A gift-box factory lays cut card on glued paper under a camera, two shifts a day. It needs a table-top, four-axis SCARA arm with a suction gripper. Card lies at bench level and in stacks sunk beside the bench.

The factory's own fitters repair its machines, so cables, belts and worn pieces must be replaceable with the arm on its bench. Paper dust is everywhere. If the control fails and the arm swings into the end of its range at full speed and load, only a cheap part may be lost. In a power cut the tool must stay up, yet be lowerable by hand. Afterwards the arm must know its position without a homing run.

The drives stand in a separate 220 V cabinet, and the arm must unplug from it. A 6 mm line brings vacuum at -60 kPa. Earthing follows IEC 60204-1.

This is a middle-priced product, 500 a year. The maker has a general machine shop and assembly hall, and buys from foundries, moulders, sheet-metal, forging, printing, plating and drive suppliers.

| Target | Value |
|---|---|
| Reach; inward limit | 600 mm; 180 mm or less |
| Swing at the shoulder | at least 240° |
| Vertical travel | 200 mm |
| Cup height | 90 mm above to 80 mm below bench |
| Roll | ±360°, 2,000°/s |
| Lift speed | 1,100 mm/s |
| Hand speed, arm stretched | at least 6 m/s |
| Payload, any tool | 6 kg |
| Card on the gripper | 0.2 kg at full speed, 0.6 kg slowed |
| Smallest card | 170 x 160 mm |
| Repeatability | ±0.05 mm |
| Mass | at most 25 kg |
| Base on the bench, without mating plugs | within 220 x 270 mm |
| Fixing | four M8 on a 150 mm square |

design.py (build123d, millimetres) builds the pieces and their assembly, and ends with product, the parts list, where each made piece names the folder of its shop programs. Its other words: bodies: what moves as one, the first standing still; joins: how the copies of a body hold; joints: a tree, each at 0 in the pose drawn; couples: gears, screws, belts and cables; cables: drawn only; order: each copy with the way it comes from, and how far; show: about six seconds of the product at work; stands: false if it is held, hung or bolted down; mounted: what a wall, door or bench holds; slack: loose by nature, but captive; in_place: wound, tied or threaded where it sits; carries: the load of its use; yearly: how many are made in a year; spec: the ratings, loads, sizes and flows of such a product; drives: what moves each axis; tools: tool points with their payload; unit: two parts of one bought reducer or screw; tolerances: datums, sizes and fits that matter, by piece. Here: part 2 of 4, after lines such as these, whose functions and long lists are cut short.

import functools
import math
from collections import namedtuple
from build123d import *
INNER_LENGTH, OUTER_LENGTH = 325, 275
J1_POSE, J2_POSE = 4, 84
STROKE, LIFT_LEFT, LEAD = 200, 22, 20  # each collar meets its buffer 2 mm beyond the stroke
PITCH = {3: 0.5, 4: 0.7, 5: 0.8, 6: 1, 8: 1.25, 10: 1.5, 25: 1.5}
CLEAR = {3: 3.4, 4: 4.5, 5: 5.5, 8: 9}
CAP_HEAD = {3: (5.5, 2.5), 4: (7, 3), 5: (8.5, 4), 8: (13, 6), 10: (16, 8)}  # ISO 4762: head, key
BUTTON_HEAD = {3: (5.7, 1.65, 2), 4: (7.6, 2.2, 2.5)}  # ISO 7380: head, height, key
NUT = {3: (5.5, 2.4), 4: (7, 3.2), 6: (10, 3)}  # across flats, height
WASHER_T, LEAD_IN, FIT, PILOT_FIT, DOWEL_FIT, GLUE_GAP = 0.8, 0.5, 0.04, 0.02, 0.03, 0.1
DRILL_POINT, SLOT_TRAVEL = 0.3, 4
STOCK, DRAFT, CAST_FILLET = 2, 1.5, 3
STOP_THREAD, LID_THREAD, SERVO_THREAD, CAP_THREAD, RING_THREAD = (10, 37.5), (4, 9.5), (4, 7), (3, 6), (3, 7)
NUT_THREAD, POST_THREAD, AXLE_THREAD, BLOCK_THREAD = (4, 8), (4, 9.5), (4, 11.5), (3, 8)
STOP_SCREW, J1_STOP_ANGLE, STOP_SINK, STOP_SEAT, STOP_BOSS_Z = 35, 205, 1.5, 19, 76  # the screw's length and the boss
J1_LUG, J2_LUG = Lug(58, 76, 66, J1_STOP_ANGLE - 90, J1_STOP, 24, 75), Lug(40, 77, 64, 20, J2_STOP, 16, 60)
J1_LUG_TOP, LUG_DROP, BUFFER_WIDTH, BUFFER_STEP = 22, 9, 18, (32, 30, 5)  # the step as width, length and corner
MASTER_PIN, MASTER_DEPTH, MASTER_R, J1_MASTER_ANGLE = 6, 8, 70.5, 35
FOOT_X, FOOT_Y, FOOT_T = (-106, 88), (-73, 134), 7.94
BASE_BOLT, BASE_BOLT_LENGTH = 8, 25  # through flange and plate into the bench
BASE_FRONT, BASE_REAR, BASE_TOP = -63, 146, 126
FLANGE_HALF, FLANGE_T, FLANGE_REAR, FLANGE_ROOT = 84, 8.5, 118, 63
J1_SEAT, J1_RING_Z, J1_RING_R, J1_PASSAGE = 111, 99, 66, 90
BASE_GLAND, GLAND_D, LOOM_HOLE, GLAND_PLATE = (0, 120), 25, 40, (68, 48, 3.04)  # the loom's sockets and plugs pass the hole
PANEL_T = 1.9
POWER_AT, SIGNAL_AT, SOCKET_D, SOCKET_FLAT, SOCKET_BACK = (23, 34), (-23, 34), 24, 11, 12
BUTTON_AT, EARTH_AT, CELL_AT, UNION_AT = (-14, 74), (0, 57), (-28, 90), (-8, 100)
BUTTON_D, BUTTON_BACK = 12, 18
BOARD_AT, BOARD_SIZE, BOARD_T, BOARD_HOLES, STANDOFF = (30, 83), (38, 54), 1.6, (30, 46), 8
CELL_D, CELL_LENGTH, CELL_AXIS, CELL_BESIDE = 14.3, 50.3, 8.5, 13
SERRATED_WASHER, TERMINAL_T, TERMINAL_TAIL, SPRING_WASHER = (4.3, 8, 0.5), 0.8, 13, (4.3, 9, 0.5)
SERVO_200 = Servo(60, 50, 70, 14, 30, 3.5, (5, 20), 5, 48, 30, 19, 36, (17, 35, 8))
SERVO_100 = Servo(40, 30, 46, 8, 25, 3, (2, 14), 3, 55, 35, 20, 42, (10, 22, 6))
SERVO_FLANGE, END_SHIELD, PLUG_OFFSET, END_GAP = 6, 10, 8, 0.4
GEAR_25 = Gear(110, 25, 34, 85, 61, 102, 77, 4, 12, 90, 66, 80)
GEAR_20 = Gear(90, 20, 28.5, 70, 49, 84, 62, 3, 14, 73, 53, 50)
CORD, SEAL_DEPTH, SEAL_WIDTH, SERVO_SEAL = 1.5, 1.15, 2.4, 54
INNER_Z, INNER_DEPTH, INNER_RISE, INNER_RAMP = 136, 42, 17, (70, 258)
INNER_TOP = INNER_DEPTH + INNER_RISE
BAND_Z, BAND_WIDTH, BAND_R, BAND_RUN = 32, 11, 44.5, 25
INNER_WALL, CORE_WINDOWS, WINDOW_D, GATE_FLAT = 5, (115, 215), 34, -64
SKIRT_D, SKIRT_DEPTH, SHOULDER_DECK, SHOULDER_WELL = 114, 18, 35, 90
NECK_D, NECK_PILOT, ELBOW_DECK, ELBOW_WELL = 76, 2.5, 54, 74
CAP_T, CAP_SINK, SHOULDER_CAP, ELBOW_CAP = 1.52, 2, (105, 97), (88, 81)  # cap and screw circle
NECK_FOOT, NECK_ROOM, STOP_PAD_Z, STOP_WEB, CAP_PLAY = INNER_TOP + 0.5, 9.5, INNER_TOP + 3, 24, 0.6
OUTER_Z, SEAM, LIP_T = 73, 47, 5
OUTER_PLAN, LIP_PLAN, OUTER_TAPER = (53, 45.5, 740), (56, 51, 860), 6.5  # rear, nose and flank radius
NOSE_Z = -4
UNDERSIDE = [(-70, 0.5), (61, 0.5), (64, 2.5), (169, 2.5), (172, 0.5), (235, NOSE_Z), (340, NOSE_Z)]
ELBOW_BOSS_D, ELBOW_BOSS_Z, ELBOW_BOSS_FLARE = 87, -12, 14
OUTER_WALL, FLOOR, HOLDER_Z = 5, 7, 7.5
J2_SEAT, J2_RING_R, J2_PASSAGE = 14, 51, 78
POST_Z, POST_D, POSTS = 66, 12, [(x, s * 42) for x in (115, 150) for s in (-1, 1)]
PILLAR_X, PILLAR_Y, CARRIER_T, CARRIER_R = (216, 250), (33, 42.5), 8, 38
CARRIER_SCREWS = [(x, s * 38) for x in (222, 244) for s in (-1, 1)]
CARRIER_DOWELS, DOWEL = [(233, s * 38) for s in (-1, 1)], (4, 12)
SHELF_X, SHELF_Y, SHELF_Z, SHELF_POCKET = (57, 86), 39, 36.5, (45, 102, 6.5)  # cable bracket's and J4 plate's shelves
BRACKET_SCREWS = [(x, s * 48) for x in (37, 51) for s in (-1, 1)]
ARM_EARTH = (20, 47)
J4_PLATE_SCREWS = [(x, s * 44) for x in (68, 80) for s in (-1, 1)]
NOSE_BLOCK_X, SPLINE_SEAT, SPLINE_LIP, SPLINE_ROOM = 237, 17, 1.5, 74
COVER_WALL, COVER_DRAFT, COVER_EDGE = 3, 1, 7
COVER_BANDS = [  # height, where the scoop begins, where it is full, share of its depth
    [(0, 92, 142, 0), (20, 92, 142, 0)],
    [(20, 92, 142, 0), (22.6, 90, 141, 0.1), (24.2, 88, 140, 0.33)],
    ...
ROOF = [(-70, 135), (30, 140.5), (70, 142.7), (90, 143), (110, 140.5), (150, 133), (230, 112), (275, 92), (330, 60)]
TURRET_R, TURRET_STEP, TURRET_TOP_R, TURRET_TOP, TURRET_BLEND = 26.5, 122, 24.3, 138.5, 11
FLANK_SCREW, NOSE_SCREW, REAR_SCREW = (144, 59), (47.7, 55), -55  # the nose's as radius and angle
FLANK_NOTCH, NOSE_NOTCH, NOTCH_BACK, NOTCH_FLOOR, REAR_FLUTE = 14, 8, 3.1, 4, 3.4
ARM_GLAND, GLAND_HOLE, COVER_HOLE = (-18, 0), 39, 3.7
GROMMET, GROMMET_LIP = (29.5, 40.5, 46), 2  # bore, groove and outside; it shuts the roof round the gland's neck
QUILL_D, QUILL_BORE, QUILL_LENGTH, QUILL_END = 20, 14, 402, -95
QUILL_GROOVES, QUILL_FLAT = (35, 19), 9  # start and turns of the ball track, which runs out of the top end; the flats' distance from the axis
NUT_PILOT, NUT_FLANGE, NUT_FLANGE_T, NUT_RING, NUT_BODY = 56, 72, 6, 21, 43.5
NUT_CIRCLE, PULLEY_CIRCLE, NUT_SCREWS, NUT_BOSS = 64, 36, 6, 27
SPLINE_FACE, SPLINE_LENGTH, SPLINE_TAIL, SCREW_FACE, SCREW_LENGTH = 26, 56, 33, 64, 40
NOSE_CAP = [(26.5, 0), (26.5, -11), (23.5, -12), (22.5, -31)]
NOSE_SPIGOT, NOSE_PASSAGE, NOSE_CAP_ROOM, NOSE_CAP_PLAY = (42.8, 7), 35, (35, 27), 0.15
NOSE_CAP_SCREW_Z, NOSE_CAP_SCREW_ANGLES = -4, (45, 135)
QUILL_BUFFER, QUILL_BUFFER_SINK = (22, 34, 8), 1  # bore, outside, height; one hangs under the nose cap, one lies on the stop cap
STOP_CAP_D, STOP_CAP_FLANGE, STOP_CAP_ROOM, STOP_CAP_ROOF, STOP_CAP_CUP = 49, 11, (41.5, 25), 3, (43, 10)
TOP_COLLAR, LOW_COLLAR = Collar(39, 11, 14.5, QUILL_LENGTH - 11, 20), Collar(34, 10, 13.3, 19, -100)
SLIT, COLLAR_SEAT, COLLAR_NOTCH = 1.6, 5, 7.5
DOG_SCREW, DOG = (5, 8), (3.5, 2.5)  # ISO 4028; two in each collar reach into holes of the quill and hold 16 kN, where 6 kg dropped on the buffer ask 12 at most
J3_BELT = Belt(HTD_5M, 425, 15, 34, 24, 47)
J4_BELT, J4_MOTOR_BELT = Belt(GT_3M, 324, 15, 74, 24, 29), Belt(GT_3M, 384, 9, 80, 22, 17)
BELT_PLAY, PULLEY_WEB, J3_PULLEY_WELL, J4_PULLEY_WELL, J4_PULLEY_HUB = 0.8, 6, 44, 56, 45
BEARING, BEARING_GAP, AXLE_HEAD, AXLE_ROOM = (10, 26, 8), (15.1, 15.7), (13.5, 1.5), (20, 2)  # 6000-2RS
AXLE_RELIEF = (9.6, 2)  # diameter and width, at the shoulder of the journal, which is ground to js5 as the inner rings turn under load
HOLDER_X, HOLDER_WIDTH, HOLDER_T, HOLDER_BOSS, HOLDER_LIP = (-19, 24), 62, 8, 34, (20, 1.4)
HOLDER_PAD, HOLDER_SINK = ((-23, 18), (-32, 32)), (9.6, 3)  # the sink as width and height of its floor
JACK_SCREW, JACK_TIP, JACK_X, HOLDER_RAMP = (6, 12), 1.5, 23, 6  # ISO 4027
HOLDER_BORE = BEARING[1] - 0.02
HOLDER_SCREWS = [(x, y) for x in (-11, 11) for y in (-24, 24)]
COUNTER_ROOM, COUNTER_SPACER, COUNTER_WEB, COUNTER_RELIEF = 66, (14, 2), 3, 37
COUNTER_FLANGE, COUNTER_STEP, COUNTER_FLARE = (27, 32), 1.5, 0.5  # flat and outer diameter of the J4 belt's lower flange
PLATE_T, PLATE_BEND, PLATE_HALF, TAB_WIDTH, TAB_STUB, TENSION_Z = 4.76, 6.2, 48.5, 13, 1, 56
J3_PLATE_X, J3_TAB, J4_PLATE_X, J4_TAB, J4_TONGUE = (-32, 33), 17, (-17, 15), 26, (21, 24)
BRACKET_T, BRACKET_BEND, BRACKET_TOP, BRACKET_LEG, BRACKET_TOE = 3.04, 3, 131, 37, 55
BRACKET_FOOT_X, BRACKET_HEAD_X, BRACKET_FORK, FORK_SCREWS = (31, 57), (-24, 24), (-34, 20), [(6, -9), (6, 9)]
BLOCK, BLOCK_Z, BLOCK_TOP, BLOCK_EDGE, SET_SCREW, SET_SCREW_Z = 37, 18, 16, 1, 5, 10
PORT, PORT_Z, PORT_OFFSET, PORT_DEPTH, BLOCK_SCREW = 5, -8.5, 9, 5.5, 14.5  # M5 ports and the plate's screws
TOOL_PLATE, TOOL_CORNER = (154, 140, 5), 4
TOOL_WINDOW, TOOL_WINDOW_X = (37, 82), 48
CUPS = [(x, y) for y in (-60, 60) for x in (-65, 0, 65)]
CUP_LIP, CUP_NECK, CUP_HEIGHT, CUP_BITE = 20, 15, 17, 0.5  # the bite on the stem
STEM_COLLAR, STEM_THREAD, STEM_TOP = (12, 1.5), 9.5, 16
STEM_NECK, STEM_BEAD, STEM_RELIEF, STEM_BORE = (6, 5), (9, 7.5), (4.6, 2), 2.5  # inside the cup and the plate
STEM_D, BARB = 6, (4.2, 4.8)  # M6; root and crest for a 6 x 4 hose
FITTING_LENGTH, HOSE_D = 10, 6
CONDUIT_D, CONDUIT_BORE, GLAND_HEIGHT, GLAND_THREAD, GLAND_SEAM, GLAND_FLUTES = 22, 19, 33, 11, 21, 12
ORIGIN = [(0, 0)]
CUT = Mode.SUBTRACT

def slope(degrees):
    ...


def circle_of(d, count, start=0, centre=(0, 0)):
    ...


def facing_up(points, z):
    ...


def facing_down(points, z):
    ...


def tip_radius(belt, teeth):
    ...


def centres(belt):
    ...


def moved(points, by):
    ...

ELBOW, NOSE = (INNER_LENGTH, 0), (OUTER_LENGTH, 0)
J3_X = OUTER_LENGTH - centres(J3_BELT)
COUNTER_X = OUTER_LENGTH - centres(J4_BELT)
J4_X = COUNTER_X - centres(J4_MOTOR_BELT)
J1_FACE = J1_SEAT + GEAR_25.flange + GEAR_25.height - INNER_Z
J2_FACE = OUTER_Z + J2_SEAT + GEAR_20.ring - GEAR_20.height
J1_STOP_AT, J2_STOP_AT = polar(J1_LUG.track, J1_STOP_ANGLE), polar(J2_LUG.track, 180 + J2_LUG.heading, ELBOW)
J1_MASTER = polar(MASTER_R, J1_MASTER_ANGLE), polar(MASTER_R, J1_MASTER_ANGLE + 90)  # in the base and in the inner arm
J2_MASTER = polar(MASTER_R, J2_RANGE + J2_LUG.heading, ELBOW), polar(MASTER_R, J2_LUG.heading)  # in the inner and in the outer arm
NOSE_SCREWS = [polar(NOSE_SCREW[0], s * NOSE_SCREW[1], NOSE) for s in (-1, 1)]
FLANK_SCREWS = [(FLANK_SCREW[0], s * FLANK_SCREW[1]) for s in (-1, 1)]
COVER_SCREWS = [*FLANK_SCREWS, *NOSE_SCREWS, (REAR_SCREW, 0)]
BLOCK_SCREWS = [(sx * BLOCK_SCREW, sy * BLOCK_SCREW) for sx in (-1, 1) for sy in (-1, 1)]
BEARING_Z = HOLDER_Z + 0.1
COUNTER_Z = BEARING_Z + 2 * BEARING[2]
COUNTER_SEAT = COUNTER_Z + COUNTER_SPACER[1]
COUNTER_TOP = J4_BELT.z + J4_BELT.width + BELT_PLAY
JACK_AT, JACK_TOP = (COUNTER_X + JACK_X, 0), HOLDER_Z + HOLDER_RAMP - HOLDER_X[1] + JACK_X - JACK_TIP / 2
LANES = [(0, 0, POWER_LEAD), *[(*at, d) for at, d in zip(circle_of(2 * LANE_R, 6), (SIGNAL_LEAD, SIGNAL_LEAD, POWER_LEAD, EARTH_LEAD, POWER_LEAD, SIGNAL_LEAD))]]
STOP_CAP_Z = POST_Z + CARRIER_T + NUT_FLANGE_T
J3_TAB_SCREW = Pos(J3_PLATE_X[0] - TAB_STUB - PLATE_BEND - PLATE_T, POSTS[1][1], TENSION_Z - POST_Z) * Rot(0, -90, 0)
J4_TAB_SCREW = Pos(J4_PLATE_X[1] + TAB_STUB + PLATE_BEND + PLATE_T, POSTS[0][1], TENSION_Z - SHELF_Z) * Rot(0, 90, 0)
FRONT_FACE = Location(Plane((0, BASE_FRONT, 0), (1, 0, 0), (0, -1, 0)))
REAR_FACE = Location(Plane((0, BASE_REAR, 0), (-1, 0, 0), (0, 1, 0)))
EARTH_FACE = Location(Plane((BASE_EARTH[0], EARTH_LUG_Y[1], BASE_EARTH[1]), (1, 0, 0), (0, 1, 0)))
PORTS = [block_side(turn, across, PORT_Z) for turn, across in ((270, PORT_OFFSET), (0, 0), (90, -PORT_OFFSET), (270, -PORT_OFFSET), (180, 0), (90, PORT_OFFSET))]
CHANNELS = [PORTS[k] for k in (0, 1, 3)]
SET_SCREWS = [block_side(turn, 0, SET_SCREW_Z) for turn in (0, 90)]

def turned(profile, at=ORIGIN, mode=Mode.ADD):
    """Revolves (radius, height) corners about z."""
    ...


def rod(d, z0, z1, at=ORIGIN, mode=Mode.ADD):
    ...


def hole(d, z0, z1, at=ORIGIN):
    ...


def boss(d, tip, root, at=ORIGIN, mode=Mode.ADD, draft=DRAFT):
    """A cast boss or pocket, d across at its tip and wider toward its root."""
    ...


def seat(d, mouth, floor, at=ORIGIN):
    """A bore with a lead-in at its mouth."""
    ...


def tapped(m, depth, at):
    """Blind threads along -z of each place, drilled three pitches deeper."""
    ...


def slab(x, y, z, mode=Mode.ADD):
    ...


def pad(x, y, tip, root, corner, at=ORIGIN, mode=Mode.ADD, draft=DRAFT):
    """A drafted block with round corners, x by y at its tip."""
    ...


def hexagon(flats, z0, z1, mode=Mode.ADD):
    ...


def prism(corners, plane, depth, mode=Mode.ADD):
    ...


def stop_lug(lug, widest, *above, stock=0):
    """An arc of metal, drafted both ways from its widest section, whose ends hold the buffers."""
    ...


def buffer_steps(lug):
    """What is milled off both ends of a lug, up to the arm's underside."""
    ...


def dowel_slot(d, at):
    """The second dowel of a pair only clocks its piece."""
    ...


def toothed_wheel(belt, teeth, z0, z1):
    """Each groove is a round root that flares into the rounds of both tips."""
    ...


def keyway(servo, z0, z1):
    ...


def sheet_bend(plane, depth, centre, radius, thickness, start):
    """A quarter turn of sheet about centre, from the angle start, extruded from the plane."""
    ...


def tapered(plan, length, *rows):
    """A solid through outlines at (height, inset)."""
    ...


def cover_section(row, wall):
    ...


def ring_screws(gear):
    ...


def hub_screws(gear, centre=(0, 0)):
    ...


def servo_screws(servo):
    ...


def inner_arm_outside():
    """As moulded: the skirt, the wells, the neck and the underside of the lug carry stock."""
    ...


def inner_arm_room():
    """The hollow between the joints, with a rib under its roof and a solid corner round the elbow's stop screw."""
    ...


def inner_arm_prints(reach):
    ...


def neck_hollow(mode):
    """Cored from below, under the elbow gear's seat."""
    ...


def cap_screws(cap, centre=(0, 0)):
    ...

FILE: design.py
def make_inner_arm():
    with BuildPart() as arm:
        add(inner_arm_outside())
        add([inner_arm_room(), inner_arm_prints(20)], mode=CUT)
        neck_hollow(CUT)
        # The lug runs close over the base, so its underside is milled
        split(bisect_by=Plane.XY.offset(-LUG_DROP))
        # Shoulder: flat where the gate is dressed off, skirt over the gear, pilot, screw well, cap seat, buffers and mastering hole
        slab((GATE_FLAT - 5, GATE_FLAT), (-20, 20), (0, INNER_DEPTH), CUT)
        hole(SKIRT_D, -1, SKIRT_DEPTH)
        seat(GEAR_25.hub, SKIRT_DEPTH, J1_FACE)
        hole(SHOULDER_WELL, SHOULDER_DECK, INNER_DEPTH)
        hole(SHOULDER_CAP[0] + CAP_PLAY, INNER_DEPTH - CAP_SINK, INNER_DEPTH)
        hole(CLEAR[GEAR_25.screw], J1_FACE, SHOULDER_DECK, hub_screws(GEAR_25))
        tapped(*CAP_THREAD, facing_up(cap_screws(SHOULDER_CAP), INNER_DEPTH - CAP_SINK))
        extrude(buffer_steps(J1_LUG), -LUG_DROP, mode=CUT)
        hole(MASTER_PIN, -LUG_DROP, J1_LUG_TOP, J1_MASTER[1:])
        # Elbow: neck, pilot, screw well, cap seat, the stop screw's pad and mastering hole
        top, room = J2_FACE + NECK_PILOT, NECK_D / 2 + NECK_ROOM
        turned([(0, top), (NECK_D / 2, top), (NECK_D / 2, NECK_FOOT), (room, NECK_FOOT), (room, top + 5), (0, top + 5)], [ELBOW], CUT)
        seat(GEAR_20.hub, top, J2_FACE, [ELBOW])
        hole(ELBOW_WELL, INNER_RISE, ELBOW_DECK, [ELBOW])
        hole(ELBOW_CAP[0] + CAP_PLAY, INNER_RISE - 1, INNER_RISE + CAP_SINK, [ELBOW])
        hole(CLEAR[GEAR_20.screw], ELBOW_DECK, J2_FACE, hub_screws(GEAR_20, ELBOW))
        tapped(*CAP_THREAD, facing_down(cap_screws(ELBOW_CAP, ELBOW), INNER_RISE + CAP_SINK))
        hole(STOP_SEAT + 1, STOP_PAD_Z, top, [J2_STOP_AT])
        hole(STOP_THREAD[0], STOP_PAD_Z - STOP_THREAD[1], STOP_PAD_Z, [J2_STOP_AT])
        hole(STOP_THREAD[0] - PITCH[STOP_THREAD[0]], INNER_RISE - 1, STOP_PAD_Z, [J2_STOP_AT])
        hole(MASTER_PIN, INNER_RISE - 1, INNER_TOP, J2_MASTER[:1])
        # The band round the elbow runs out on both flanks
        with BuildSketch(Plane.XY.offset(BAND_Z)), Locations(ELBOW):
            Circle(BAND_R + 2 * BAND_RUN)
            Rectangle(100, 200, align=(Align.MAX, Align.CENTER), mode=CUT)
            with Locations((0, BAND_R + BAND_RUN), (0, -BAND_R - BAND_RUN)):
                Circle(BAND_RUN)
            Circle(BAND_R, mode=CUT)
        extrude(amount=BAND_WIDTH, mode=CUT)
    return arm.part


def joint_cap(cap):
    with BuildPart() as disc:
        rod(cap[0], 0, CAP_T)
        hole(CLEAR[3], 0, CAP_T, cap_screws(cap))
    return disc.part


def make_shoulder_cap():
    return joint_cap(SHOULDER_CAP)


def make_elbow_cap():
    return joint_cap(ELBOW_CAP)


# Outer arm


def outer_arm_hull(wall, low, high):
    rate = OUTER_TAPER / (SEAM - LIP_T - NOSE_Z)
    return tapered(OUTER_PLAN, OUTER_LENGTH, *[(z, wall + (SEAM - LIP_T - z) * rate) for z in (low, high)])


@functools.cache
def outer_arm_room(stock):
    """The open tub, less the ring, shelves, posts, pillars and pads that stand in it."""
    low = FLOOR - 1
    with BuildPart() as room:
        add(outer_arm_hull(OUTER_WALL, FLOOR, SEAM + 3))
        fillet(room.faces().sort_by(Axis.Z)[0].edges(), 3)
        boss(2 * J2_RING_R, SEAM + 4, low, mode=CUT)
        slab((-70, 0), (-70, 70), (low, SEAM + 4), CUT)
        pad((NOSE_BLOCK_X, 340), (-60, 60), SPLINE_SEAT - 0.5, low, 3, mode=CUT)
        boss(NUT_FLANGE - 0.5, SPLINE_SEAT + stock, SPLINE_SEAT - 1, [NOSE], CUT)
        pad(*HOLDER_PAD, HOLDER_Z + stock, low, 8, [(COUNTER_X, 0)], CUT)
        for s in (-1, 1):
            pad((-10, SHELF_X[0]), (s * (SHELF_Y - 3), s * 80), SEAM + 4, low, 4, mode=CUT)
            pad((SHELF_X[0] - 10, SHELF_X[1]), (s * SHELF_Y, s * 80), SHELF_Z + STOCK, low, 4, mode=CUT)
            pad((PILLAR_X[0] + 3, PILLAR_X[1] + 14), (s * (PILLAR_Y[0] + 5), s * 80), SEAM - 3, low, 3, mode=CUT)
        for x, y in POSTS:
            pad((x - 3, x + 3), (y, math.copysign(80, y)), SEAM - 3, low, 1, mode=CUT)
        for x, y in FLANK_SCREWS:
            pad((x - 5, x + 7), (y - math.copysign(5, y), math.copysign(80, y)), SEAM + 4, low, 3, mode=CUT)
    return room.part


@functools.cache
def outer_arm_outside(stock):
    lip = SEAM - LIP_T
    with BuildPart() as arm:
        add(outer_arm_hull(0, NOSE_Z - 1, lip))
        prism([*UNDERSIDE, (UNDERSIDE[-1][0], -20), (UNDERSIDE[0][0], -20)], Plane.XZ.offset(-80), 160, CUT)
        rim = [(lip, LIP_T * slope(DRAFT)), (SEAM, 0)] + [(SEAM + stock, stock * slope(DRAFT))] * bool(stock)
        add(tapered(LIP_PLAN, OUTER_LENGTH, *rim))
        turned([(0, lip), (4.4, lip), (4.55, SEAM), *[(4.5, SEAM + stock)] * bool(stock), (0, SEAM + stock)], [(REAR_SCREW, 0)])
        boss(ELBOW_BOSS_D, ELBOW_BOSS_Z, 1, draft=ELBOW_BOSS_FLARE)
        stop_lug(J2_LUG, 3)
        if stock:
            boss(2 * NOSE_CAP[0][0] + 2, NOSE_Z - stock, NOSE_Z + 1, [NOSE])
            boss(NOSE_SPIGOT[0] + 2 * stock, NOSE_Z - NOSE_SPIGOT[1] - stock, NOSE_Z, [NOSE])
    return arm.part


def outer_arm_posts(stock):
    """Four posts under the J3 servo, and two pillars under the screw nut."""
    with BuildPart() as posts:
        boss(POST_D, POST_Z + stock, FLOOR - 1, POSTS, draft=1.2)
        for s in (-1, 1):
            pad(PILLAR_X, (s * PILLAR_Y[0], s * PILLAR_Y[1]), POST_Z + stock, FLOOR - 1, 4, draft=1.2)
    return posts.part


def nut_screws(centre=(0, 0)):
    return circle_of(NUT_CIRCLE, NUT_SCREWS, 30, centre)


def nose_cap_screws(r):
    """Places on that radius of the cap, z pointing out."""
    return [Rot(0, 0, angle) * Pos(r, 0, NOSE_CAP_SCREW_Z) * Rot(0, 90, 0) for angle in NOSE_CAP_SCREW_ANGLES]


def shelf_pocket():
    with BuildSketch() as pocket, Locations((SHELF_X[0] + 0.5 + SHELF_POCKET[0] / 2, 0)):
        RectangleRounded(*SHELF_POCKET)
    return pocket.sketch


def holder_slots(width):
    with BuildSketch() as slots, Locations(*moved(HOLDER_SCREWS, (COUNTER_X, 0))):
        SlotCenterToCenter(SLOT_TRAVEL, width)
    return slots.sketch


def make_outer_arm():
    with BuildPart() as arm:
        add(outer_arm_outside(0))
        add(outer_arm_room(0), mode=CUT)
        add(outer_arm_posts(0))
        # Elbow gear
        seat(GEAR_20.od, SEAM, J2_SEAT)
        hole(J2_PASSAGE, ELBOW_BOSS_Z - 1, J2_SEAT)
        tapped(*RING_THREAD, facing_up(ring_screws(GEAR_20), J2_SEAT))
        extrude(buffer_steps(J2_LUG), -LUG_DROP, mode=CUT)
        hole(MASTER_PIN, -LUG_DROP, MASTER_DEPTH - LUG_DROP, J2_MASTER[1:])
        # Spline nut and nose cap
        hole(SPLINE_ROOM, SPLINE_SEAT, POST_Z, [NOSE])
        seat(NUT_PILOT, SPLINE_SEAT, SPLINE_LIP, [NOSE])
        rod(NOSE_SPIGOT[0], NOSE_Z - NOSE_SPIGOT[1], NOSE_Z + 1, [NOSE])
        hole(NOSE_PASSAGE, NOSE_Z - NOSE_SPIGOT[1], SPLINE_LIP, [NOSE])
        tapped(*NUT_THREAD, facing_up(nut_screws(NOSE), SPLINE_SEAT))
        # Countershaft: its holder is pushed back and clamped from below, with the cover and all belts in place
        hole(JACK_SCREW[0], NOSE_Z, HOLDER_Z, [JACK_AT])
        hole(AXLE_ROOM[0], HOLDER_Z - AXLE_ROOM[1], HOLDER_Z, [(COUNTER_X, 0)])
        extrude(holder_slots(CLEAR[4]), HOLDER_Z, mode=CUT)
        extrude(Plane.XY.offset(NOSE_Z) * holder_slots(HOLDER_SINK[0]), HOLDER_SINK[1] - NOSE_Z, mode=CUT)
        # Motor plates, carrier, cable brackets and cover
        extrude(Plane.XY.offset(SHELF_Z) * shelf_pocket(), SEAM - SHELF_Z, mode=CUT)
        tapped(*POST_THREAD, facing_up(POSTS + CARRIER_SCREWS, POST_Z) + facing_up(J4_PLATE_SCREWS, SHELF_Z) + facing_up([*BRACKET_SCREWS, ARM_EARTH], SEAM))
        hole(DOWEL[0] - DOWEL_FIT, POST_Z - DOWEL[1] / 2 - 2, POST_Z, CARRIER_DOWELS)
        tapped(*CAP_THREAD, facing_up(FLANK_SCREWS, SEAM))
        hole(3, SEAM - LIP_T, SEAM, COVER_SCREWS[2:])
    return arm.part


def notch_places():
    """Each notch of the skirt: its screw, with +x pointing out of the cover, and its width."""
    flank = [(Pos(x, y) * Rot(0, 0, math.copysign(88, y)), FLANK_NOTCH) for x, y in FLANK_SCREWS]
    return flank + [(Pos(x, y) * Rot(0, 0, math.copysign(NOSE_SCREW[1], y)), NOSE_NOTCH) for x, y in NOSE_SCREWS]


@functools.cache
def cover_body(wall):
    """The cover's outside, or with wall the room inside it."""
    rise = slope(COVER_DRAFT)
    with BuildPart() as body:
        for rows in COVER_BANDS:
            add(Solid.make_loft([cover_section(row, wall) for row in rows]))
        with BuildSketch(Plane.XZ.offset(-80)):
            with BuildLine():
                roof = Spline(*[(x, z - 1.05 * wall) for x, z in ROOF], tangents=[(1, 0.05), (1, -0.62)])
                Polyline(roof @ 1, (ROOF[-1][0], 200), (ROOF[0][0], 200), roof @ 0)
            make_face()
        extrude(amount=160, mode=CUT)
        fillet(body.faces().filter_by(GeomType.EXTRUSION)[0].edges(), COVER_EDGE - wall)
        # Turret, open at the top so that the collar can sink into it
        low, step, top = ROOF[-1][1], TURRET_STEP - wall, TURRET_TOP + wall
        wide, slim = TURRET_R - wall, TURRET_TOP_R - wall
        turned([(0, low), (wide + (step - low) * rise, low), (wide, step), (slim + (TURRET_TOP - step) * rise, step), (slim - wall * rise, top), (0, top)], [NOSE])
        roof = body.faces().filter_by(GeomType.EXTRUSION)[0]
        fillet(roof.inner_wires()[0].edges(), TURRET_BLEND + wall)
        # Screw notches, and the flute over the rear screw
        for place, width in notch_places():
            pad((-NOTCH_BACK - wall, 20), (-width / 2 - wall, width / 2 + wall), -4 if wall else NOTCH_FLOOR, 29 - wall, 1.5 + wall, [place], CUT, 1)
        pad((-10, REAR_FLUTE + wall), (-REAR_FLUTE - wall, REAR_FLUTE + wall), -4 if wall else NOTCH_FLOOR, 150, 3 + wall, [(REAR_SCREW, 0)], CUT, COVER_DRAFT)
        if wall:
            boss(GLAND_HOLE, 150, 120, [ARM_GLAND], draft=3)
            boss(COVER_HOLE, NOTCH_FLOOR + 1, -1, COVER_SCREWS, draft=2)
        else:
            boss(8.8, NOTCH_FLOOR, 0, [(REAR_SCREW, 0)])
    return body.part


def make_cover():
    with BuildPart() as cover:
        add(cover_body(0))
        add(cover_body(COVER_WALL), mode=CUT)
    return cover.part


def cable_bracket(side, top):
    """One Z-shaped leg; the heads of both are screwed on each other, and the gland slides into their forks from behind."""
    t, r, leg = BRACKET_T, BRACKET_BEND, BRACKET_LEG
    (f0, f1), (h0, h1) = BRACKET_FOOT_X, BRACKET_HEAD_X
    with BuildPart() as bracket:
        slab((f0, f1), (leg + r, BRACKET_TOE), (0, t))
        sheet_bend(Plane.YZ.offset(f0), f1 - f0, (leg + r, t + r), r, t, 180)
        prism(bracket_web(t + r, top - t - r), Plane.XZ.offset(-leg), t)
        sheet_bend(Plane.YZ.offset(h0), h1 - h0, (leg - t - r, top - t - r), r, t, 0)
        extrude(Plane.XY.offset(top - t) * bracket_head(), t)
        hole(CLEAR[4], 0, t, [p for p in BRACKET_SCREWS if p[1] > 0])
        hole(CLEAR[4] if side > 0 else 4, top - t, top, FORK_SCREWS)
        if side < 0:
            mirror(about=Plane.XZ, mode=Mode.REPLACE)
    return bracket.part


def bracket_web(low, high):
    (f0, f1), (h0, h1) = BRACKET_FOOT_X, BRACKET_HEAD_X
    return [(f0, low), (f1, low), (f1, low + 40), (h1, high - 12), (h1, high), (h0, high), (h0, high - 12), (f0, low + 18)]


def bracket_head():
    (h0, h1), (tip, half), edge = BRACKET_HEAD_X, BRACKET_FORK, BRACKET_LEG - BRACKET_T - BRACKET_BEND
    with BuildSketch() as head:
        Polygon((h1, edge), (h0, edge), (h0, edge - 7), (tip, half), (tip, -half), (h1 - half, -half), (h1, 0), align=None)
        with Locations((tip, 0)):
            SlotCenterToCenter(2 * (ARM_GLAND[0] - tip), GLAND_D + 0.3, mode=CUT)
        chamfer(head.vertices().group_by(Axis.X)[0], 1.5)
    return head.sketch


def make_far_cable_bracket():
    return cable_bracket(1, BRACKET_TOP)


def make_near_cable_bracket():
    return cable_bracket(-1, BRACKET_TOP - BRACKET_T)


# Quill drives


def carrier_outline():
    rear, front, half = PILLAR_X[0] - OUTER_LENGTH, PILLAR_X[1] - OUTER_LENGTH, PILLAR_Y[1]
    touch = math.degrees(math.atan2(half, front) - math.acos(CARRIER_R / math.hypot(front, half)))
    with BuildSketch() as plan:
        with BuildLine():
            nose = CenterArc((0, 0), CARRIER_R, -touch, 2 * touch)
            Polyline(nose @ 1, (front, half), (rear, half), (rear, -half), (front, -half), nose @ 0)
        make_face()
        fillet(plan.vertices().group_by(Axis.X)[0], 4)
    return plan.sketch


def from_nose(points):
    return [(x - OUTER_LENGTH, y) for x, y in points]


def make_nut_carrier():
    with BuildPart() as carrier:
        extrude(carrier_outline(), CARRIER_T, dir=(0, 0, 1))
        seat(NUT_PILOT, CARRIER_T, 0)
        hole(4, 0, CARRIER_T, nut_screws())
        hole(CLEAR[4], 0, CARRIER_T, from_nose(CARRIER_SCREWS))
        hole(DOWEL[0] + DOWEL_FIT, 0, CARRIER_T, from_nose(CARRIER_DOWELS[:1]))
        extrude(dowel_slot(DOWEL[0], from_nose(CARRIER_DOWELS)[1]), CARRIER_T, mode=CUT)
    return carrier.part


def pulley_screws():
    return circle_of(PULLEY_CIRCLE, NUT_SCREWS)


def nut_pulley(belt, hub, well):
    """Seats on the nut at z = 0."""
    top = hub + belt.width + BELT_PLAY
    with BuildPart() as pulley:
        rod(J4_PULLEY_HUB, 0, hub)
        toothed_wheel(belt, belt.large, hub, top)
        hole(well, PULLEY_WEB, top)
        seat(NUT_BOSS, 0, PULLEY_WEB)
        hole(CLEAR[4], 0, PULLEY_WEB, pulley_screws())
    return pulley.part


J3_PULLEY = (J3_BELT, SCREW_FACE - J3_BELT.z - J3_BELT.width - BELT_PLAY, J3_PULLEY_WELL)
J4_PULLEY = (J4_BELT, J4_BELT.z - SPLINE_FACE, J4_PULLEY_WELL)


def make_screw_nut_pulley():
    return nut_pulley(*J3_PULLEY)


def make_spline_nut_pulley():
    return nut_pulley(*J4_PULLEY)


def counter_levels():
    """The large wheel's lower and upper edge, then the small wheel's, from the seat on the spacer."""
    return [z - COUNTER_SEAT for z in (J4_MOTOR_BELT.z, J4_BELT.z - COUNTER_STEP, J4_BELT.z, COUNTER_TOP)]


def counter_flange():
    """Smooth and flared, it keeps the J4 belt's strands clear of the large wheel."""
    (_, web, step, _), (flat, rim) = counter_levels(), COUNTER_FLANGE
    return [(flat / 2, step), (rim / 2, step - COUNTER_FLARE), (rim / 2, web)]


def make_counter_pulley():
    """Both wheels of the countershaft in one; the large one is a cup over the bearings."""
    low, web, step, top = counter_levels()
    with BuildPart() as pulley:
        toothed_wheel(J4_MOTOR_BELT, J4_MOTOR_BELT.large, low, web)
        turned([(0, step), *counter_flange(), (0, web)])
        toothed_wheel(J4_BELT, J4_BELT.small, step, top)
        hole(COUNTER_ROOM, low, web - COUNTER_WEB)
        hole(COUNTER_RELIEF, low, 0)
        seat(BEARING[0], 0, top)
    return pulley.part


def countershaft_profile(stock=0):
    r, (head, thick), top = BEARING[0] / 2, AXLE_HEAD, COUNTER_TOP - BEARING_Z - END_GAP
    return [(0, -thick), (head / 2, -thick), (head / 2, 0), (r + stock, 0), (r + stock, top - LEAD_IN - stock), (r - LEAD_IN, top), (0, top)]


def make_countershaft():
    with BuildPart() as shaft:
        turned(countershaft_profile())
        hole(BEARING[0], 0, AXLE_RELIEF[1])
        rod(AXLE_RELIEF[0], 0, AXLE_RELIEF[1])
        tapped(*AXLE_THREAD, facing_up(ORIGIN, countershaft_profile()[-1][1]))
    return shaft.part


def holder_foot():
    with BuildSketch() as foot, Locations((sum(HOLDER_X) / 2, 0)):
        RectangleRounded(HOLDER_X[1] - HOLDER_X[0], HOLDER_WIDTH, 6)
    return foot.sketch


def make_bearing_holder():
    (eye, lip), roof = HOLDER_LIP, COUNTER_Z - HOLDER_Z
    with BuildPart() as holder:
        extrude(holder_foot(), HOLDER_T)
        rod(HOLDER_BOSS, HOLDER_T, roof + lip)
        seat(HOLDER_BORE, 0, roof)
        hole(eye, roof, roof + lip)
        hole(4, 0, HOLDER_T, HOLDER_SCREWS)
        prism([(HOLDER_X[1] - HOLDER_RAMP, 0), (HOLDER_X[1], 0), (HOLDER_X[1], HOLDER_RAMP)], Plane.XZ.offset(-HOLDER_WIDTH / 2), HOLDER_WIDTH, CUT)
    return holder.part


def motor_plate_face(servo, x, screws, tab_side):
    """The flat of a motor plate, with the stub on which its tension tab begins."""
    with BuildSketch() as face:
        with Locations((sum(x) / 2, 0)):
            Rectangle(x[1] - x[0], 2 * PLATE_HALF)
        tab_x = x[0] if tab_side > 0 else x[1]
        fillet([v for v in face.vertices() if v.X != tab_x or v.Y * tab_side < 0], 4)
        with Locations((tab_x, tab_side * (PLATE_HALF - TAB_WIDTH / 2))):
            Rectangle(2 * TAB_STUB, TAB_WIDTH)
        if servo is SERVO_100:
            RectangleRounded(2 * J4_TONGUE[0], 2 * J4_TONGUE[1], 3)
        Circle(servo.spigot / 2 + 0.1, mode=CUT)
        with Locations(*screws):
            SlotCenterToCenter(SLOT_TRAVEL, CLEAR[4], mode=CUT)
    return face.sketch


def j3_plate_face():
    return motor_plate_face(SERVO_200, J3_PLATE_X, [(x - J3_X, y) for x, y in POSTS], 1)


def j4_plate_face():
    return motor_plate_face(SERVO_100, J4_PLATE_X, [(x - J4_X, y) for x, y in J4_PLATE_SCREWS], -1)


def make_j3_motor_plate():
    root, y = J3_PLATE_X[0] - TAB_STUB, (PLATE_HALF - TAB_WIDTH, PLATE_HALF)
    with BuildPart() as plate:
        extrude(j3_plate_face(), PLATE_T)
        sheet_bend(Plane.XZ.offset(-y[1]), TAB_WIDTH, (root, -PLATE_BEND), PLATE_BEND, PLATE_T, 90)
        slab((root - PLATE_BEND, root - PLATE_BEND - PLATE_T), y, (-J3_TAB, -PLATE_BEND))
        hole(4, 0, PLATE_T, servo_screws(SERVO_200))
        hole(4, -PLATE_T, 0, [J3_TAB_SCREW])
    return plate.part


def make_j4_motor_plate():
    root, y = J4_PLATE_X[1] + TAB_STUB, (-PLATE_HALF, TAB_WIDTH - PLATE_HALF)
    with BuildPart() as plate:
        extrude(j4_plate_face(), PLATE_T)
        sheet_bend(Plane.XZ.offset(-y[1]), TAB_WIDTH, (root, PLATE_T + PLATE_BEND), PLATE_BEND, PLATE_T, 270)
        slab((root + PLATE_BEND, root + PLATE_BEND + PLATE_T), y, (PLATE_T + PLATE_BEND, J4_TAB))
        hole(4, 0, PLATE_T, servo_screws(SERVO_100))
        hole(4, -PLATE_T, 0, [J4_TAB_SCREW])
    return plate.part


def make_motor_pulley(servo, belt, face):
    """Flanged and keyed, in the coordinates of a servo that hangs from the height face."""
    far = face - belt.z
    near, rim, end = far - belt.width - BELT_PLAY, tip_radius(belt, belt.small), servo.reach + END_GAP
    with BuildPart() as pulley:
        toothed_wheel(belt, belt.small, near, far)
        rod(2 * rim + 4, near - 0.8, near)
        rod(2 * rim + 4, far, min(far + 0.8, end))
        rod(1.8 * servo.shaft + 1, servo.shoulder, end)
        hole(servo.shaft + 0.02, servo.shoulder, end)
        keyway(servo, servo.shoulder, end)
    return pulley.part


def make_belt(belt):
    """Round the large wheel at the origin and the small one toward -x."""
    large, small, span = tip_radius(belt, belt.large) + 0.02, tip_radius(belt, belt.small) + 0.02, centres(belt)
    wrap = math.degrees(math.acos((small - large) / span))
    with BuildPart() as band:
        with BuildSketch():
            for more, mode in ((belt.tooth.back, Mode.ADD), (0, CUT)):
                with BuildLine():
                    a, b = CenterArc((0, 0), large + more, -wrap, 2 * wrap), CenterArc((-span, 0), small + more, wrap, 360 - 2 * wrap)
                    Line(a @ 1, b @ 0)
                    Line(b @ 1, a @ 0)
                make_face(mode=mode)
        extrude(amount=belt.width)
    return band.part


SPLINE_TRACKS = circle_of(QUILL_D + 1.2, 4, 45)


def collar_place(collar):
    return Pos(0, 0, collar.z) * Rot(0, 0, collar.turn)


def dog_places(collar, r):
    """Places on that radius of a collar, square to its slit, z pointing out."""
    return [Pos(0, s * r, collar.height / 2) * Rot(-90 * s, 0, 0) for s in (-1, 1)]


def make_quill():
    r, (start, turns) = QUILL_D / 2, QUILL_GROOVES
    with BuildPart() as quill:
        turned([(QUILL_BORE / 2, 0), (r - 0.01 - LEAD_IN, 0), (r - 0.01, LEAD_IN), (r - 0.01, QUILL_LENGTH - LEAD_IN), (r - 0.01 - LEAD_IN, QUILL_LENGTH), (QUILL_BORE / 2, QUILL_LENGTH)])
        hole(3, 0, QUILL_LENGTH, SPLINE_TRACKS)
        section = Face(Wire.make_polygon([(r + 0.4, 0, -2), (r - 1.2, 0, -0.5), (r - 1.2, 0, 0.5), (r + 0.4, 0, 2)]))
        track = Solid.sweep(section, Wire([Edge.make_helix(LEAD, LEAD, r)]), is_frenet=True)
        for parity in (0, 1):
            add([Pos(0, 0, start + LEAD * k) * track for k in range(parity, turns, 2)], mode=CUT)
        with Locations(Rot(0, 0, 0), Rot(0, 0, 90)):
            slab((-r, r), (-r, -QUILL_FLAT), (SET_SCREW_Z - 5, SET_SCREW_Z + 5), CUT)
        hole(DOG[0] + 0.1, QUILL_BORE / 2 - r - 1, 1, [collar_place(c) * p for c in (TOP_COLLAR, LOW_COLLAR) for p in dog_places(c, r)])
    return quill.part


def nut_track(z, play):
    r = NUT_BODY / 2 + FIT - play
    return [(r, z - 2), (r + 2, z), (r, z + 2)]


def make_nut_bearing(flange_z):
    """Outer ring of a nut's angular contact bearing; its flange seats on z = 0, flange_z above its lower end."""
    low, high, bore, pilot = -flange_z, NUT_RING - flange_z, NUT_BODY / 2 + FIT, (NUT_PILOT - FIT) / 2
    with BuildPart() as ring:
        turned([(pilot, high), (pilot, low + LEAD_IN), (pilot - LEAD_IN, low), (bore, low), *nut_track(low + 5, 0), *nut_track(high - 5, 0), (bore, high)])
        turned([(pilot - 1, 0), (NUT_FLANGE / 2, 0), (NUT_FLANGE / 2, NUT_FLANGE_T), (pilot - 1, NUT_FLANGE_T)])
        hole(CLEAR[4], 0, NUT_FLANGE_T, nut_screws())
    return ring.part


def nut_body(ring_gap, length, tail):
    """A nut with its pulley face on z = 0 and its body below."""
    bore, r, pilot, low = QUILL_D / 2 + 0.02, NUT_BODY / 2, (NUT_BOSS - FIT) / 2, -ring_gap - NUT_RING
    turned([(bore, 3), (pilot - LEAD_IN, 3), (pilot, 3 - LEAD_IN), (pilot, 0), (r, 0), *nut_track(-ring_gap - 5, FIT)[::-1], *nut_track(low + 5, FIT)[::-1], (r, low + 0.5), (tail / 2, low + 0.5), (tail / 2, -length), (bore, -length)])
    hole(4, -8, 0, pulley_screws())


def make_spline_nut():
    with BuildPart() as nut:
        nut_body(SPLINE_FACE - SPLINE_SEAT - NUT_FLANGE_T, SPLINE_LENGTH, SPLINE_TAIL)
        rod(2.94, -SPLINE_LENGTH + 2, -2, SPLINE_TRACKS)
    return nut.part

def make_screw_nut():
    with BuildPart() as nut:
        nut_body(POST_Z - SCREW_FACE, SCREW_LENGTH, 40)
    return nut.part


def stop_cap_profile():
    """The outside upward, the cup round the buffer downward, then the room over the nut downward."""
    (room, ceiling), (cup, depth), (eye, buffer, _) = STOP_CAP_ROOM, STOP_CAP_CUP, QUILL_BUFFER
    seat_z, socket, step = ceiling + STOP_CAP_ROOF, NUT_PILOT / 2 + 0.1, NUT_RING - CARRIER_T - NUT_FLANGE_T + 0.5
    floor, recess = seat_z + QUILL_BUFFER_SINK, (buffer + GLUE_GAP) / 2
    outside = [(NUT_FLANGE / 2, 0), (NUT_FLANGE / 2, STOP_CAP_FLANGE), (STOP_CAP_D / 2, STOP_CAP_FLANGE), (STOP_CAP_D / 2, floor + depth)]
    above = [(cup / 2, floor + depth), (cup / 2, floor), (recess, floor), (recess, seat_z), (eye / 2, seat_z)]
    return [*outside, *above, (eye / 2, ceiling), (room / 2, ceiling), (room / 2, step), (socket, step), (socket, LEAD_IN), (socket + LEAD_IN, 0)]


def make_stop_cap():
    """Stands still over the screw nut: it carries the top collar's buffer, and catches what falls into the turret."""
    with BuildPart() as cap:
        turned(stop_cap_profile())
        hole(CLEAR[4], 0, STOP_CAP_FLANGE, nut_screws())
    return cap.part


def nose_cap_profile():
    """The outside downward, the buffer's recess, then the inside upward."""
    socket, step, (room, depth), (eye, buffer, _), low = (NOSE_SPIGOT[0] + NOSE_CAP_PLAY) / 2, -NOSE_SPIGOT[1] - 0.5, NOSE_CAP_ROOM, QUILL_BUFFER, NOSE_CAP[-1][1]
    recess = [((buffer + GLUE_GAP) / 2, low), ((buffer + GLUE_GAP) / 2, low + QUILL_BUFFER_SINK), (eye / 2, low + QUILL_BUFFER_SINK)]
    return [*NOSE_CAP, *recess, (eye / 2, -depth), (room / 2, -depth), (room / 2, step), (socket, step), (socket, -LEAD_IN), (socket + LEAD_IN, 0)]


def make_nose_cap():
    with BuildPart() as cap:
        turned(nose_cap_profile())
        hole(3, -6, 0, nose_cap_screws(NOSE_CAP[0][0]))
    return cap.part


def collar_screw_place(collar):
    return Pos(collar.screw_r, COLLAR_SEAT, collar.height / 2) * Rot(-90, 0, 0)


def collar_profile(collar):
    bore, rim, top, c = QUILL_D / 2, collar.d / 2, collar.height, LEAD_IN
    return [(bore, c), (bore + c, 0), (rim - c, 0), (rim, c), (rim, top - c), (rim - c, top), (bore + c, top), (bore, top - c)]


def collar_notch(collar):
    """Room for the clamp screw's head, open to the rim."""
    with BuildSketch() as notch, Locations((collar.screw_r + 4, 0)):
        SlotCenterToCenter(8, COLLAR_NOTCH)
    return notch.sketch


def stop_collar(collar):
    place = [collar_screw_place(collar)]
    with BuildPart() as ring:
        turned(collar_profile(collar))
        slab((0, collar.d), (-SLIT / 2, SLIT / 2), (0, collar.height), CUT)
        extrude(Pos(0, COLLAR_SEAT, collar.height / 2) * Rot(-90, 0, 0) * collar_notch(collar), collar.d, mode=CUT)
        hole(CLEAR[4], -COLLAR_SEAT, 0, place)
        hole(4, -collar.d, -COLLAR_SEAT, place)
        hole(DOG_SCREW[0], 0, collar.d, dog_places(collar, QUILL_D / 2 - 1))
    return ring.part


def make_top_collar():
    return stop_collar(TOP_COLLAR)


def make_low_collar():
    return stop_collar(LOW_COLLAR)


# Gripper


def air_block_outline():
    with BuildSketch() as plan:
        Rectangle(BLOCK, BLOCK)
        chamfer(plan.vertices(), BLOCK_EDGE)
    return plan.sketch


def make_air_block():
    """Three crossing channels join the six ports to the one in the floor of the quill's socket."""
    core = PORT - PITCH[PORT]
    with BuildPart() as block:
        extrude(Plane.XY.offset(-BLOCK_Z) * air_block_outline(), BLOCK_Z + BLOCK_TOP)
        seat(QUILL_D, BLOCK_TOP, 0)
        hole(core, -BLOCK, 0, CHANNELS)
        hole(PORT, -PORT_DEPTH, 0, [*PORTS, Location()])
        hole(core, PORT_Z, 0)
        hole(SET_SCREW, QUILL_FLAT - 1 - BLOCK / 2, 0, SET_SCREWS)
        tapped(*BLOCK_THREAD, facing_down(BLOCK_SCREWS, -BLOCK_Z) + facing_up(BLOCK_SCREWS, BLOCK_TOP))
    return block.part


def gripper_plate_face():
    with BuildSketch() as face:
        RectangleRounded(*TOOL_PLATE[:2], TOOL_CORNER)
        with Locations((-TOOL_WINDOW_X, 0), (TOOL_WINDOW_X, 0)):
            RectangleRounded(*TOOL_WINDOW, TOOL_CORNER, mode=CUT)
    return face.sketch


def make_gripper_plate():
    with BuildPart() as plate:
        extrude(gripper_plate_face(), TOOL_PLATE[2])
        hole(STEM_D + 0.2, 0, TOOL_PLATE[2], CUPS)
        hole(CLEAR[3], 0, TOOL_PLATE[2], BLOCK_SCREWS)
    return plate.part


def stem_shank():
    """From the barb's tip down to the collar that seats under the plate at z = 0."""
    (root, crest), (relief, run) = BARB, STEM_RELIEF
    return [(root / 2, STEM_TOP), (crest / 2, STEM_TOP - 3), (root / 2, STEM_TOP - 3), (root / 2, STEM_THREAD), (relief / 2, STEM_THREAD), (STEM_D / 2, STEM_THREAD - 0.7), (STEM_D / 2, run), (relief / 2, run), (relief / 2, 0), (STEM_COLLAR[0] / 2, 0)]


def stem_nipple():
    """The neck and bead that the cup snaps over."""
    return [(STEM_NECK[0] / 2, -STEM_COLLAR[1]), (STEM_NECK[0] / 2, -STEM_NECK[1]), (STEM_BEAD[0] / 2, -STEM_NECK[1]), (STEM_BEAD[0] / 2, -STEM_BEAD[1])]


def make_cup_stem():
    with BuildPart() as stem:
        turned([(STEM_BORE / 2, STEM_TOP), *stem_shank(), (STEM_COLLAR[0] / 2, -STEM_COLLAR[1]), *stem_nipple(), (STEM_BORE / 2, -STEM_BEAD[1])])
    return stem.part


def make_suction_cup():
    neck, lip, low = CUP_NECK / 2, CUP_LIP / 2, -CUP_HEIGHT
    with BuildPart() as cup:
        turned([*[(r - CUP_BITE, z) for r, z in stem_nipple()], (2.5, -STEM_BEAD[1]), (2.5, low + 5), (lip - 1, low), (lip, low), (lip, low + 0.8), (neck - 0.5, low + 4), (neck - 0.5, low + 7), (neck, low + 7.5), (neck, -STEM_COLLAR[1])])
    return cup.part


def make_hose_fitting():
    root, crest = BARB[0] / 2, BARB[1] / 2
    with BuildPart() as fitting:
        hexagon(7, 0, 3.5)
        rod(PORT, -4, 0)
        turned([(0, 3.5), (root, 3.5), (root, FITTING_LENGTH - 3), (crest, FITTING_LENGTH - 3), (root, FITTING_LENGTH), (0, FITTING_LENGTH)])
        hole(STEM_BORE, -4, FITTING_LENGTH)
    return fitting.part


# Standard parts


def shank(m, length):
    turned([(0, 0), (m / 2, 0), (m / 2, 0.12 * m - length), (0.38 * m, -length), (0, -length)])


@functools.cache
def make_cap_screw(m, length):
    head, key = CAP_HEAD[m]
    with BuildPart() as screw:
        turned([(0, 0), (head / 2, 0), (head / 2, 0.9 * m), (head / 2 - 0.08 * m, m), (0, m)])
        shank(m, length)
        hexagon(key, 0.45 * m, m, CUT)
    return screw.part


@functools.cache
def make_button_screw(m, length):
    head, height, key = BUTTON_HEAD[m]
    with BuildPart() as screw:
        with BuildSketch(Plane.XZ):
            with BuildLine():
                dome = RadiusArc((0.21 * head, height), (head / 2, 0.15 * height), 0.62 * head)
                Polyline(dome @ 1, (head / 2, 0), (0, 0), (0, height), dome @ 0)
            make_face()
        revolve(axis=Axis.Z)
        shank(m, length)
        hexagon(key, 0.4 * height, height, CUT)
    return screw.part


def make_set_screw(m, length):
    with BuildPart() as screw:
        shank(m, length)
        hexagon(m / 2, -0.6 * m, 0, CUT)
    return screw.part


def make_nut(m, flats, height):
    with BuildPart() as nut:
        hexagon(flats, 0, height)
        turned([(0, 0), (flats / 2, 0), (0.6 * flats, 0.06 * flats), (0.6 * flats, height - 0.06 * flats), (flats / 2, height), (0, height)], mode=Mode.INTERSECT)
        hole(m, 0, height)
    return nut.part


def make_lock_nut():
    """ISO 10511 M3, with the crown that holds its nylon ring."""
    with BuildPart() as nut:
        add(make_nut(3, *NUT[3]))
        turned([(1.5, NUT[3][1]), (2.6, NUT[3][1]), (2.2, 4), (1.5, 4)])
    return nut.part


def make_ring(bore, outside, height):
    with BuildPart() as ring:
        rod(outside, 0, height)
        hole(bore, 0, height)
    return ring.part


def make_dowel(d, length):
    r, c = d / 2, d / 10
    with BuildPart() as pin:
        turned([(0, 0), (r - c, 0), (r, c), (r, length - c), (r - c, length), (0, length)])
    return pin.part


def make_dog_screw():
    m, length = DOG_SCREW
    with BuildPart() as screw:
        add(make_set_screw(m, length - DOG[1]))
        rod(DOG[0], -length, DOG[1] - length)
    return screw.part


def make_jack_screw():
    m, length = JACK_SCREW
    with BuildPart() as screw:
        turned([(0, 0), (m / 2, 0), (m / 2, (m - JACK_TIP) / 2 - length), (JACK_TIP / 2, -length), (0, -length)])
        hexagon(m / 2, -0.6 * m, 0, CUT)
    return screw.part


def make_o_ring(bore):
    with BuildPart() as ring:
        Torus((bore + CORD) / 2, CORD / 2)
    return ring.part


def make_stop_buffer(lug):
    with BuildPart() as buffer:
        slab((-BUFFER_WIDTH / 2, BUFFER_WIDTH / 2), (0, lug.buffer), (-LUG_DROP, 0))
    return buffer.part


def make_grommet():
    bore, groove, outside = GROMMET
    with BuildPart() as grommet:
        rod(outside, -COVER_WALL / 2 - GROMMET_LIP, COVER_WALL / 2 + GROMMET_LIP)
        fillet(grommet.edges().filter_by(GeomType.CIRCLE), 0.75 * GROMMET_LIP)
        turned([(r / 2, s * COVER_WALL / 2) for r, s in ((groove, -1), (outside, -1), (outside, 1), (groove, 1))], mode=CUT)
        hole(bore, -outside, outside)
    return grommet.part


def swivel_tail(play):
    """The beaded tail on which the swivel turns in its gland, upward."""
    return [(12 - play, 10 + play), (12 - play, 12 + play), (13 - play, 12 + play), (13 - play, 14 - play), (12 - play, 14 - play), (12 - play, GLAND_SEAM + play)]


def make_gland():
    """M25 x 1.5: thread, neck, spanner flats, and a slit insert with a lane for each of the seven leads."""
    with BuildPart() as gland:
        hexagon(32, 15, 20)
        turned([(0, 15), (16, 15), (17.8, 16), (17.8, 20), (0, 20)], mode=Mode.INTERSECT)
        turned([(0, -GLAND_THREAD), (GLAND_D / 2, -GLAND_THREAD), (GLAND_D / 2, 0), (15, 0), (15, GLAND_SEAM), (0, GLAND_SEAM)])
        turned([(0, 10), *swivel_tail(0), (0, GLAND_SEAM)], mode=CUT)
        for x, y, d in LANES:
            hole(d + 0.1, -GLAND_THREAD, 10, [(x, y)])
    return gland.part


def make_gland_swivel():
    """The fluted, domed nut that holds the conduit, and turns with it."""
    low, top, rim = GLAND_SEAM + FIT, GLAND_HEIGHT, 17.5
    with BuildPart() as swivel:
        turned([(0, 10 + FIT), *swivel_tail(FIT), (15, low), (rim, low + 1), (rim, top), (0, top)])
        fillet(swivel.edges().group_by(Axis.Z)[-1], 4)
        hole(6, low, top, circle_of(2 * rim + 4, GLAND_FLUTES))
        hole(CONDUIT_D + 0.4, GLAND_SEAM + 1, top)
        hole(CONDUIT_BORE, 10, top)
    return swivel.part


def make_panel_socket(pins):
    """Round jam-nut socket, M24 x 1, put in from behind the panel, with a flat against turning and a key in its shell."""
    with BuildPart() as socket:
        rod(SOCKET_D, 0, 9)
        slab((-SOCKET_D, SOCKET_D), (SOCKET_FLAT, SOCKET_D), (0, 9), CUT)
        turned([(0, -SOCKET_BACK), (10, -SOCKET_BACK), (10, -2.5), (14.5, -2.5), (14.5, 0), (10.8, 0), (10.8, 19), (9.5, 19), (9.5, 9), (0, 9)])
        slab((-1, 1), (8.5, 10), (9, 18))
        rod(1.2, 9, 16, circle_of(14, pins - 8) + circle_of(8, 7) + ORIGIN)
    return socket.part


def make_push_button():
    with BuildPart() as button:
        for x in (-2.5, 2.5):
            slab((x - 0.25, x + 0.25), (-1.4, 1.4), (-BUTTON_BACK, -13))
        turned([(0, -13), (BUTTON_D / 2, -13), (BUTTON_D / 2, 0), (7, 0), (7, 1.5), (4, 1.5), (4, 4), (0, 4)])
    return button.part


def make_earth_stud():
    with BuildPart() as stud:
        rod(4, 0, 12)
    return stud.part


def make_ring_terminal():
    with BuildPart() as terminal:
        rod(8, 0, TERMINAL_T)
        slab((-2, 2), (-TERMINAL_TAIL, 0), (0, TERMINAL_T))
        slab((-2, 2), (-TERMINAL_TAIL, -6), (0, 4))
        hole(4.3, 0, TERMINAL_T)
    return terminal.part


def make_cell():
    with BuildPart() as cell:
        turned([(0, 0), (6.75, 0), (CELL_D / 2, 0.5), (CELL_D / 2, 48.6), (6.75, 49.1), (2.55, 49.1), (2.55, CELL_LENGTH), (0, CELL_LENGTH)])
    return cell.part


def make_cell_clip():
    with BuildPart() as clip:
        with BuildSketch(Plane.XZ.offset(-8)):
            Polygon((-4, 0), (CELL_BESIDE, 0), (CELL_BESIDE, 3), (-4, 3), align=None)
            with Locations((CELL_BESIDE, CELL_AXIS)):
                Circle(CELL_D / 2 + 1.2)
                Circle(CELL_D / 2, mode=CUT)
                Rectangle(CELL_D - 1.2, 12, align=(Align.CENTER, Align.MIN), mode=CUT)
        extrude(amount=16)
        hole(CLEAR[3], 0, 3)
    return clip.part


def make_hose_union():
    """Straight push-in union for 6 mm hose, standing along y, with a fixing ear."""
    with BuildPart() as union:
        rod(12, -17, 17, [Pos(10, 0, 6) * Rot(90, 0, 0)])
        slab((-4, 8), (-4, 4), (0, 4))
        hole(CLEAR[3], 0, 4)
        hole(4, -17, 17, [Pos(10, 0, 6) * Rot(90, 0, 0)])
    return union.part


def make_cable_tie(with_hose):
    with BuildPart() as tie:
        with BuildSketch():
            for more, mode in ((1, Mode.ADD), (0, CUT)):
                big, small, span = CONDUIT_D / 2 + more, HOSE_D / 2 + more, (CONDUIT_D + HOSE_D) / 2
                wrap = math.degrees(math.acos((small - big) / span))
                if not with_hose:
                    Circle(big, mode=mode)
                    continue
                with BuildLine():
                    a, b = CenterArc((0, 0), big, -wrap, 2 * wrap), CenterArc((-span, 0), small, wrap, 360 - 2 * wrap)
                    Line(a @ 1, b @ 0)
                    Line(b @ 1, a @ 0)
                make_face(mode=mode)
        extrude(amount=1.25, both=True)
    return tie.part


# Where everything stands
FLIP = Rot(180, 0, 0)
BENCH = Pos(0, 0, BASE_BOLT_LENGTH - FLANGE_T - FOOT_T)  # its top, into which the bolts reach
DECK = BENCH * Pos(0, 0, FOOT_T)
FRONT, REAR = DECK * FRONT_FACE, DECK * REAR_FACE
BOARD = REAR * Pos(*BOARD_AT, PANEL_T - STANDOFF) * Rot(0, 180, 0)
CELL_CLIP, UNION = REAR * Pos(*CELL_AT) * Rot(0, 180, 0), REAR * Pos(*UNION_AT, PANEL_T)
INNER = DECK * Pos(0, 0, INNER_Z) * Rot(0, 0, J1_POSE - 90)
OUTER = INNER * Pos(INNER_LENGTH, 0, OUTER_Z) * Rot(0, 0, J2_POSE)
J1_SERVO = DECK * Pos(0, 0, J1_SEAT) * Rot(0, 0, 90)
J1_HAT, J1_HUB = J1_SERVO * Pos(0, 0, GEAR_25.flange), INNER * Pos(0, 0, J1_FACE - GEAR_25.height)
J2_SERVO = OUTER * Pos(0, 0, J2_SEAT + GEAR_20.ring + GEAR_20.flange) * FLIP
J2_HAT, J2_HUB = J2_SERVO * Pos(0, 0, GEAR_20.flange), INNER * Pos(*ELBOW, J2_FACE + GEAR_20.height) * FLIP
J3_PLATE, J4_PLATE = OUTER * Pos(J3_X, 0, POST_Z), OUTER * Pos(J4_X, 0, SHELF_Z)
J3_SERVO, J4_SERVO = J3_PLATE * Pos(0, 0, PLATE_T) * Rot(0, 0, 90) * FLIP, J4_PLATE * Pos(0, 0, PLATE_T) * Rot(0, 0, -90) * FLIP
COUNTER, NUTS = OUTER * Pos(COUNTER_X, 0), OUTER * Pos(*NOSE)
SPUN = NUTS * Rot(0, 0, 90 - J1_POSE - J2_POSE)
SPLINE_NUT, SCREW_NUT = SPUN * Pos(0, 0, SPLINE_FACE), NUTS * Pos(0, 0, SCREW_FACE) * FLIP
TOOL = SPUN * Pos(0, 0, QUILL_END)
TOOL_UNDER = -BLOCK_Z - TOOL_PLATE[2]
TOP_COLLAR_AT, LOW_COLLAR_AT = TOOL * collar_place(TOP_COLLAR), TOOL * collar_place(LOW_COLLAR)
DOG_SCREWS = [TOOL * collar_place(c) * p for c in (TOP_COLLAR, LOW_COLLAR) for p in dog_places(c, QUILL_D / 2 + DOG_SCREW[1] - DOG[1])]
QUILL_BUFFERS = [NUTS * Pos(0, 0, STOP_CAP_Z + STOP_CAP_ROOM[1] + STOP_CAP_ROOF), NUTS * Pos(0, 0, NOSE_Z + NOSE_CAP[-1][1] + QUILL_BUFFER_SINK) * FLIP]
BASE_GLAND_AT, ARM_GLAND_AT = DECK * Pos(*BASE_GLAND, BASE_TOP + GLAND_PLATE[2]), OUTER * Pos(*ARM_GLAND, SEAM + BRACKET_TOP)
ROOF_RISE = (ROOF[1][1] - ROOF[0][1]) / (ROOF[1][0] - ROOF[0][0])
GROMMET_AT = OUTER * Pos(*ARM_GLAND, SEAM + ROOF[0][1] + (ARM_GLAND[0] - ROOF[0][0]) * ROOF_RISE - COVER_WALL / 2) * Rot(0, -math.degrees(math.atan(ROOF_RISE)), 0)
EARTHS = [REAR * Pos(*EARTH_AT) * Rot(0, 180, 0), OUTER * Pos(*ARM_EARTH, SEAM) * Rot(0, 0, -90), DECK * EARTH_FACE]
TERMINALS = [p * Pos(0, 0, SERRATED_WASHER[2]) for p in EARTHS]
EARTH_TOPS = [p * Pos(0, 0, TERMINAL_T + SPRING_WASHER[2]) for p in TERMINALS]
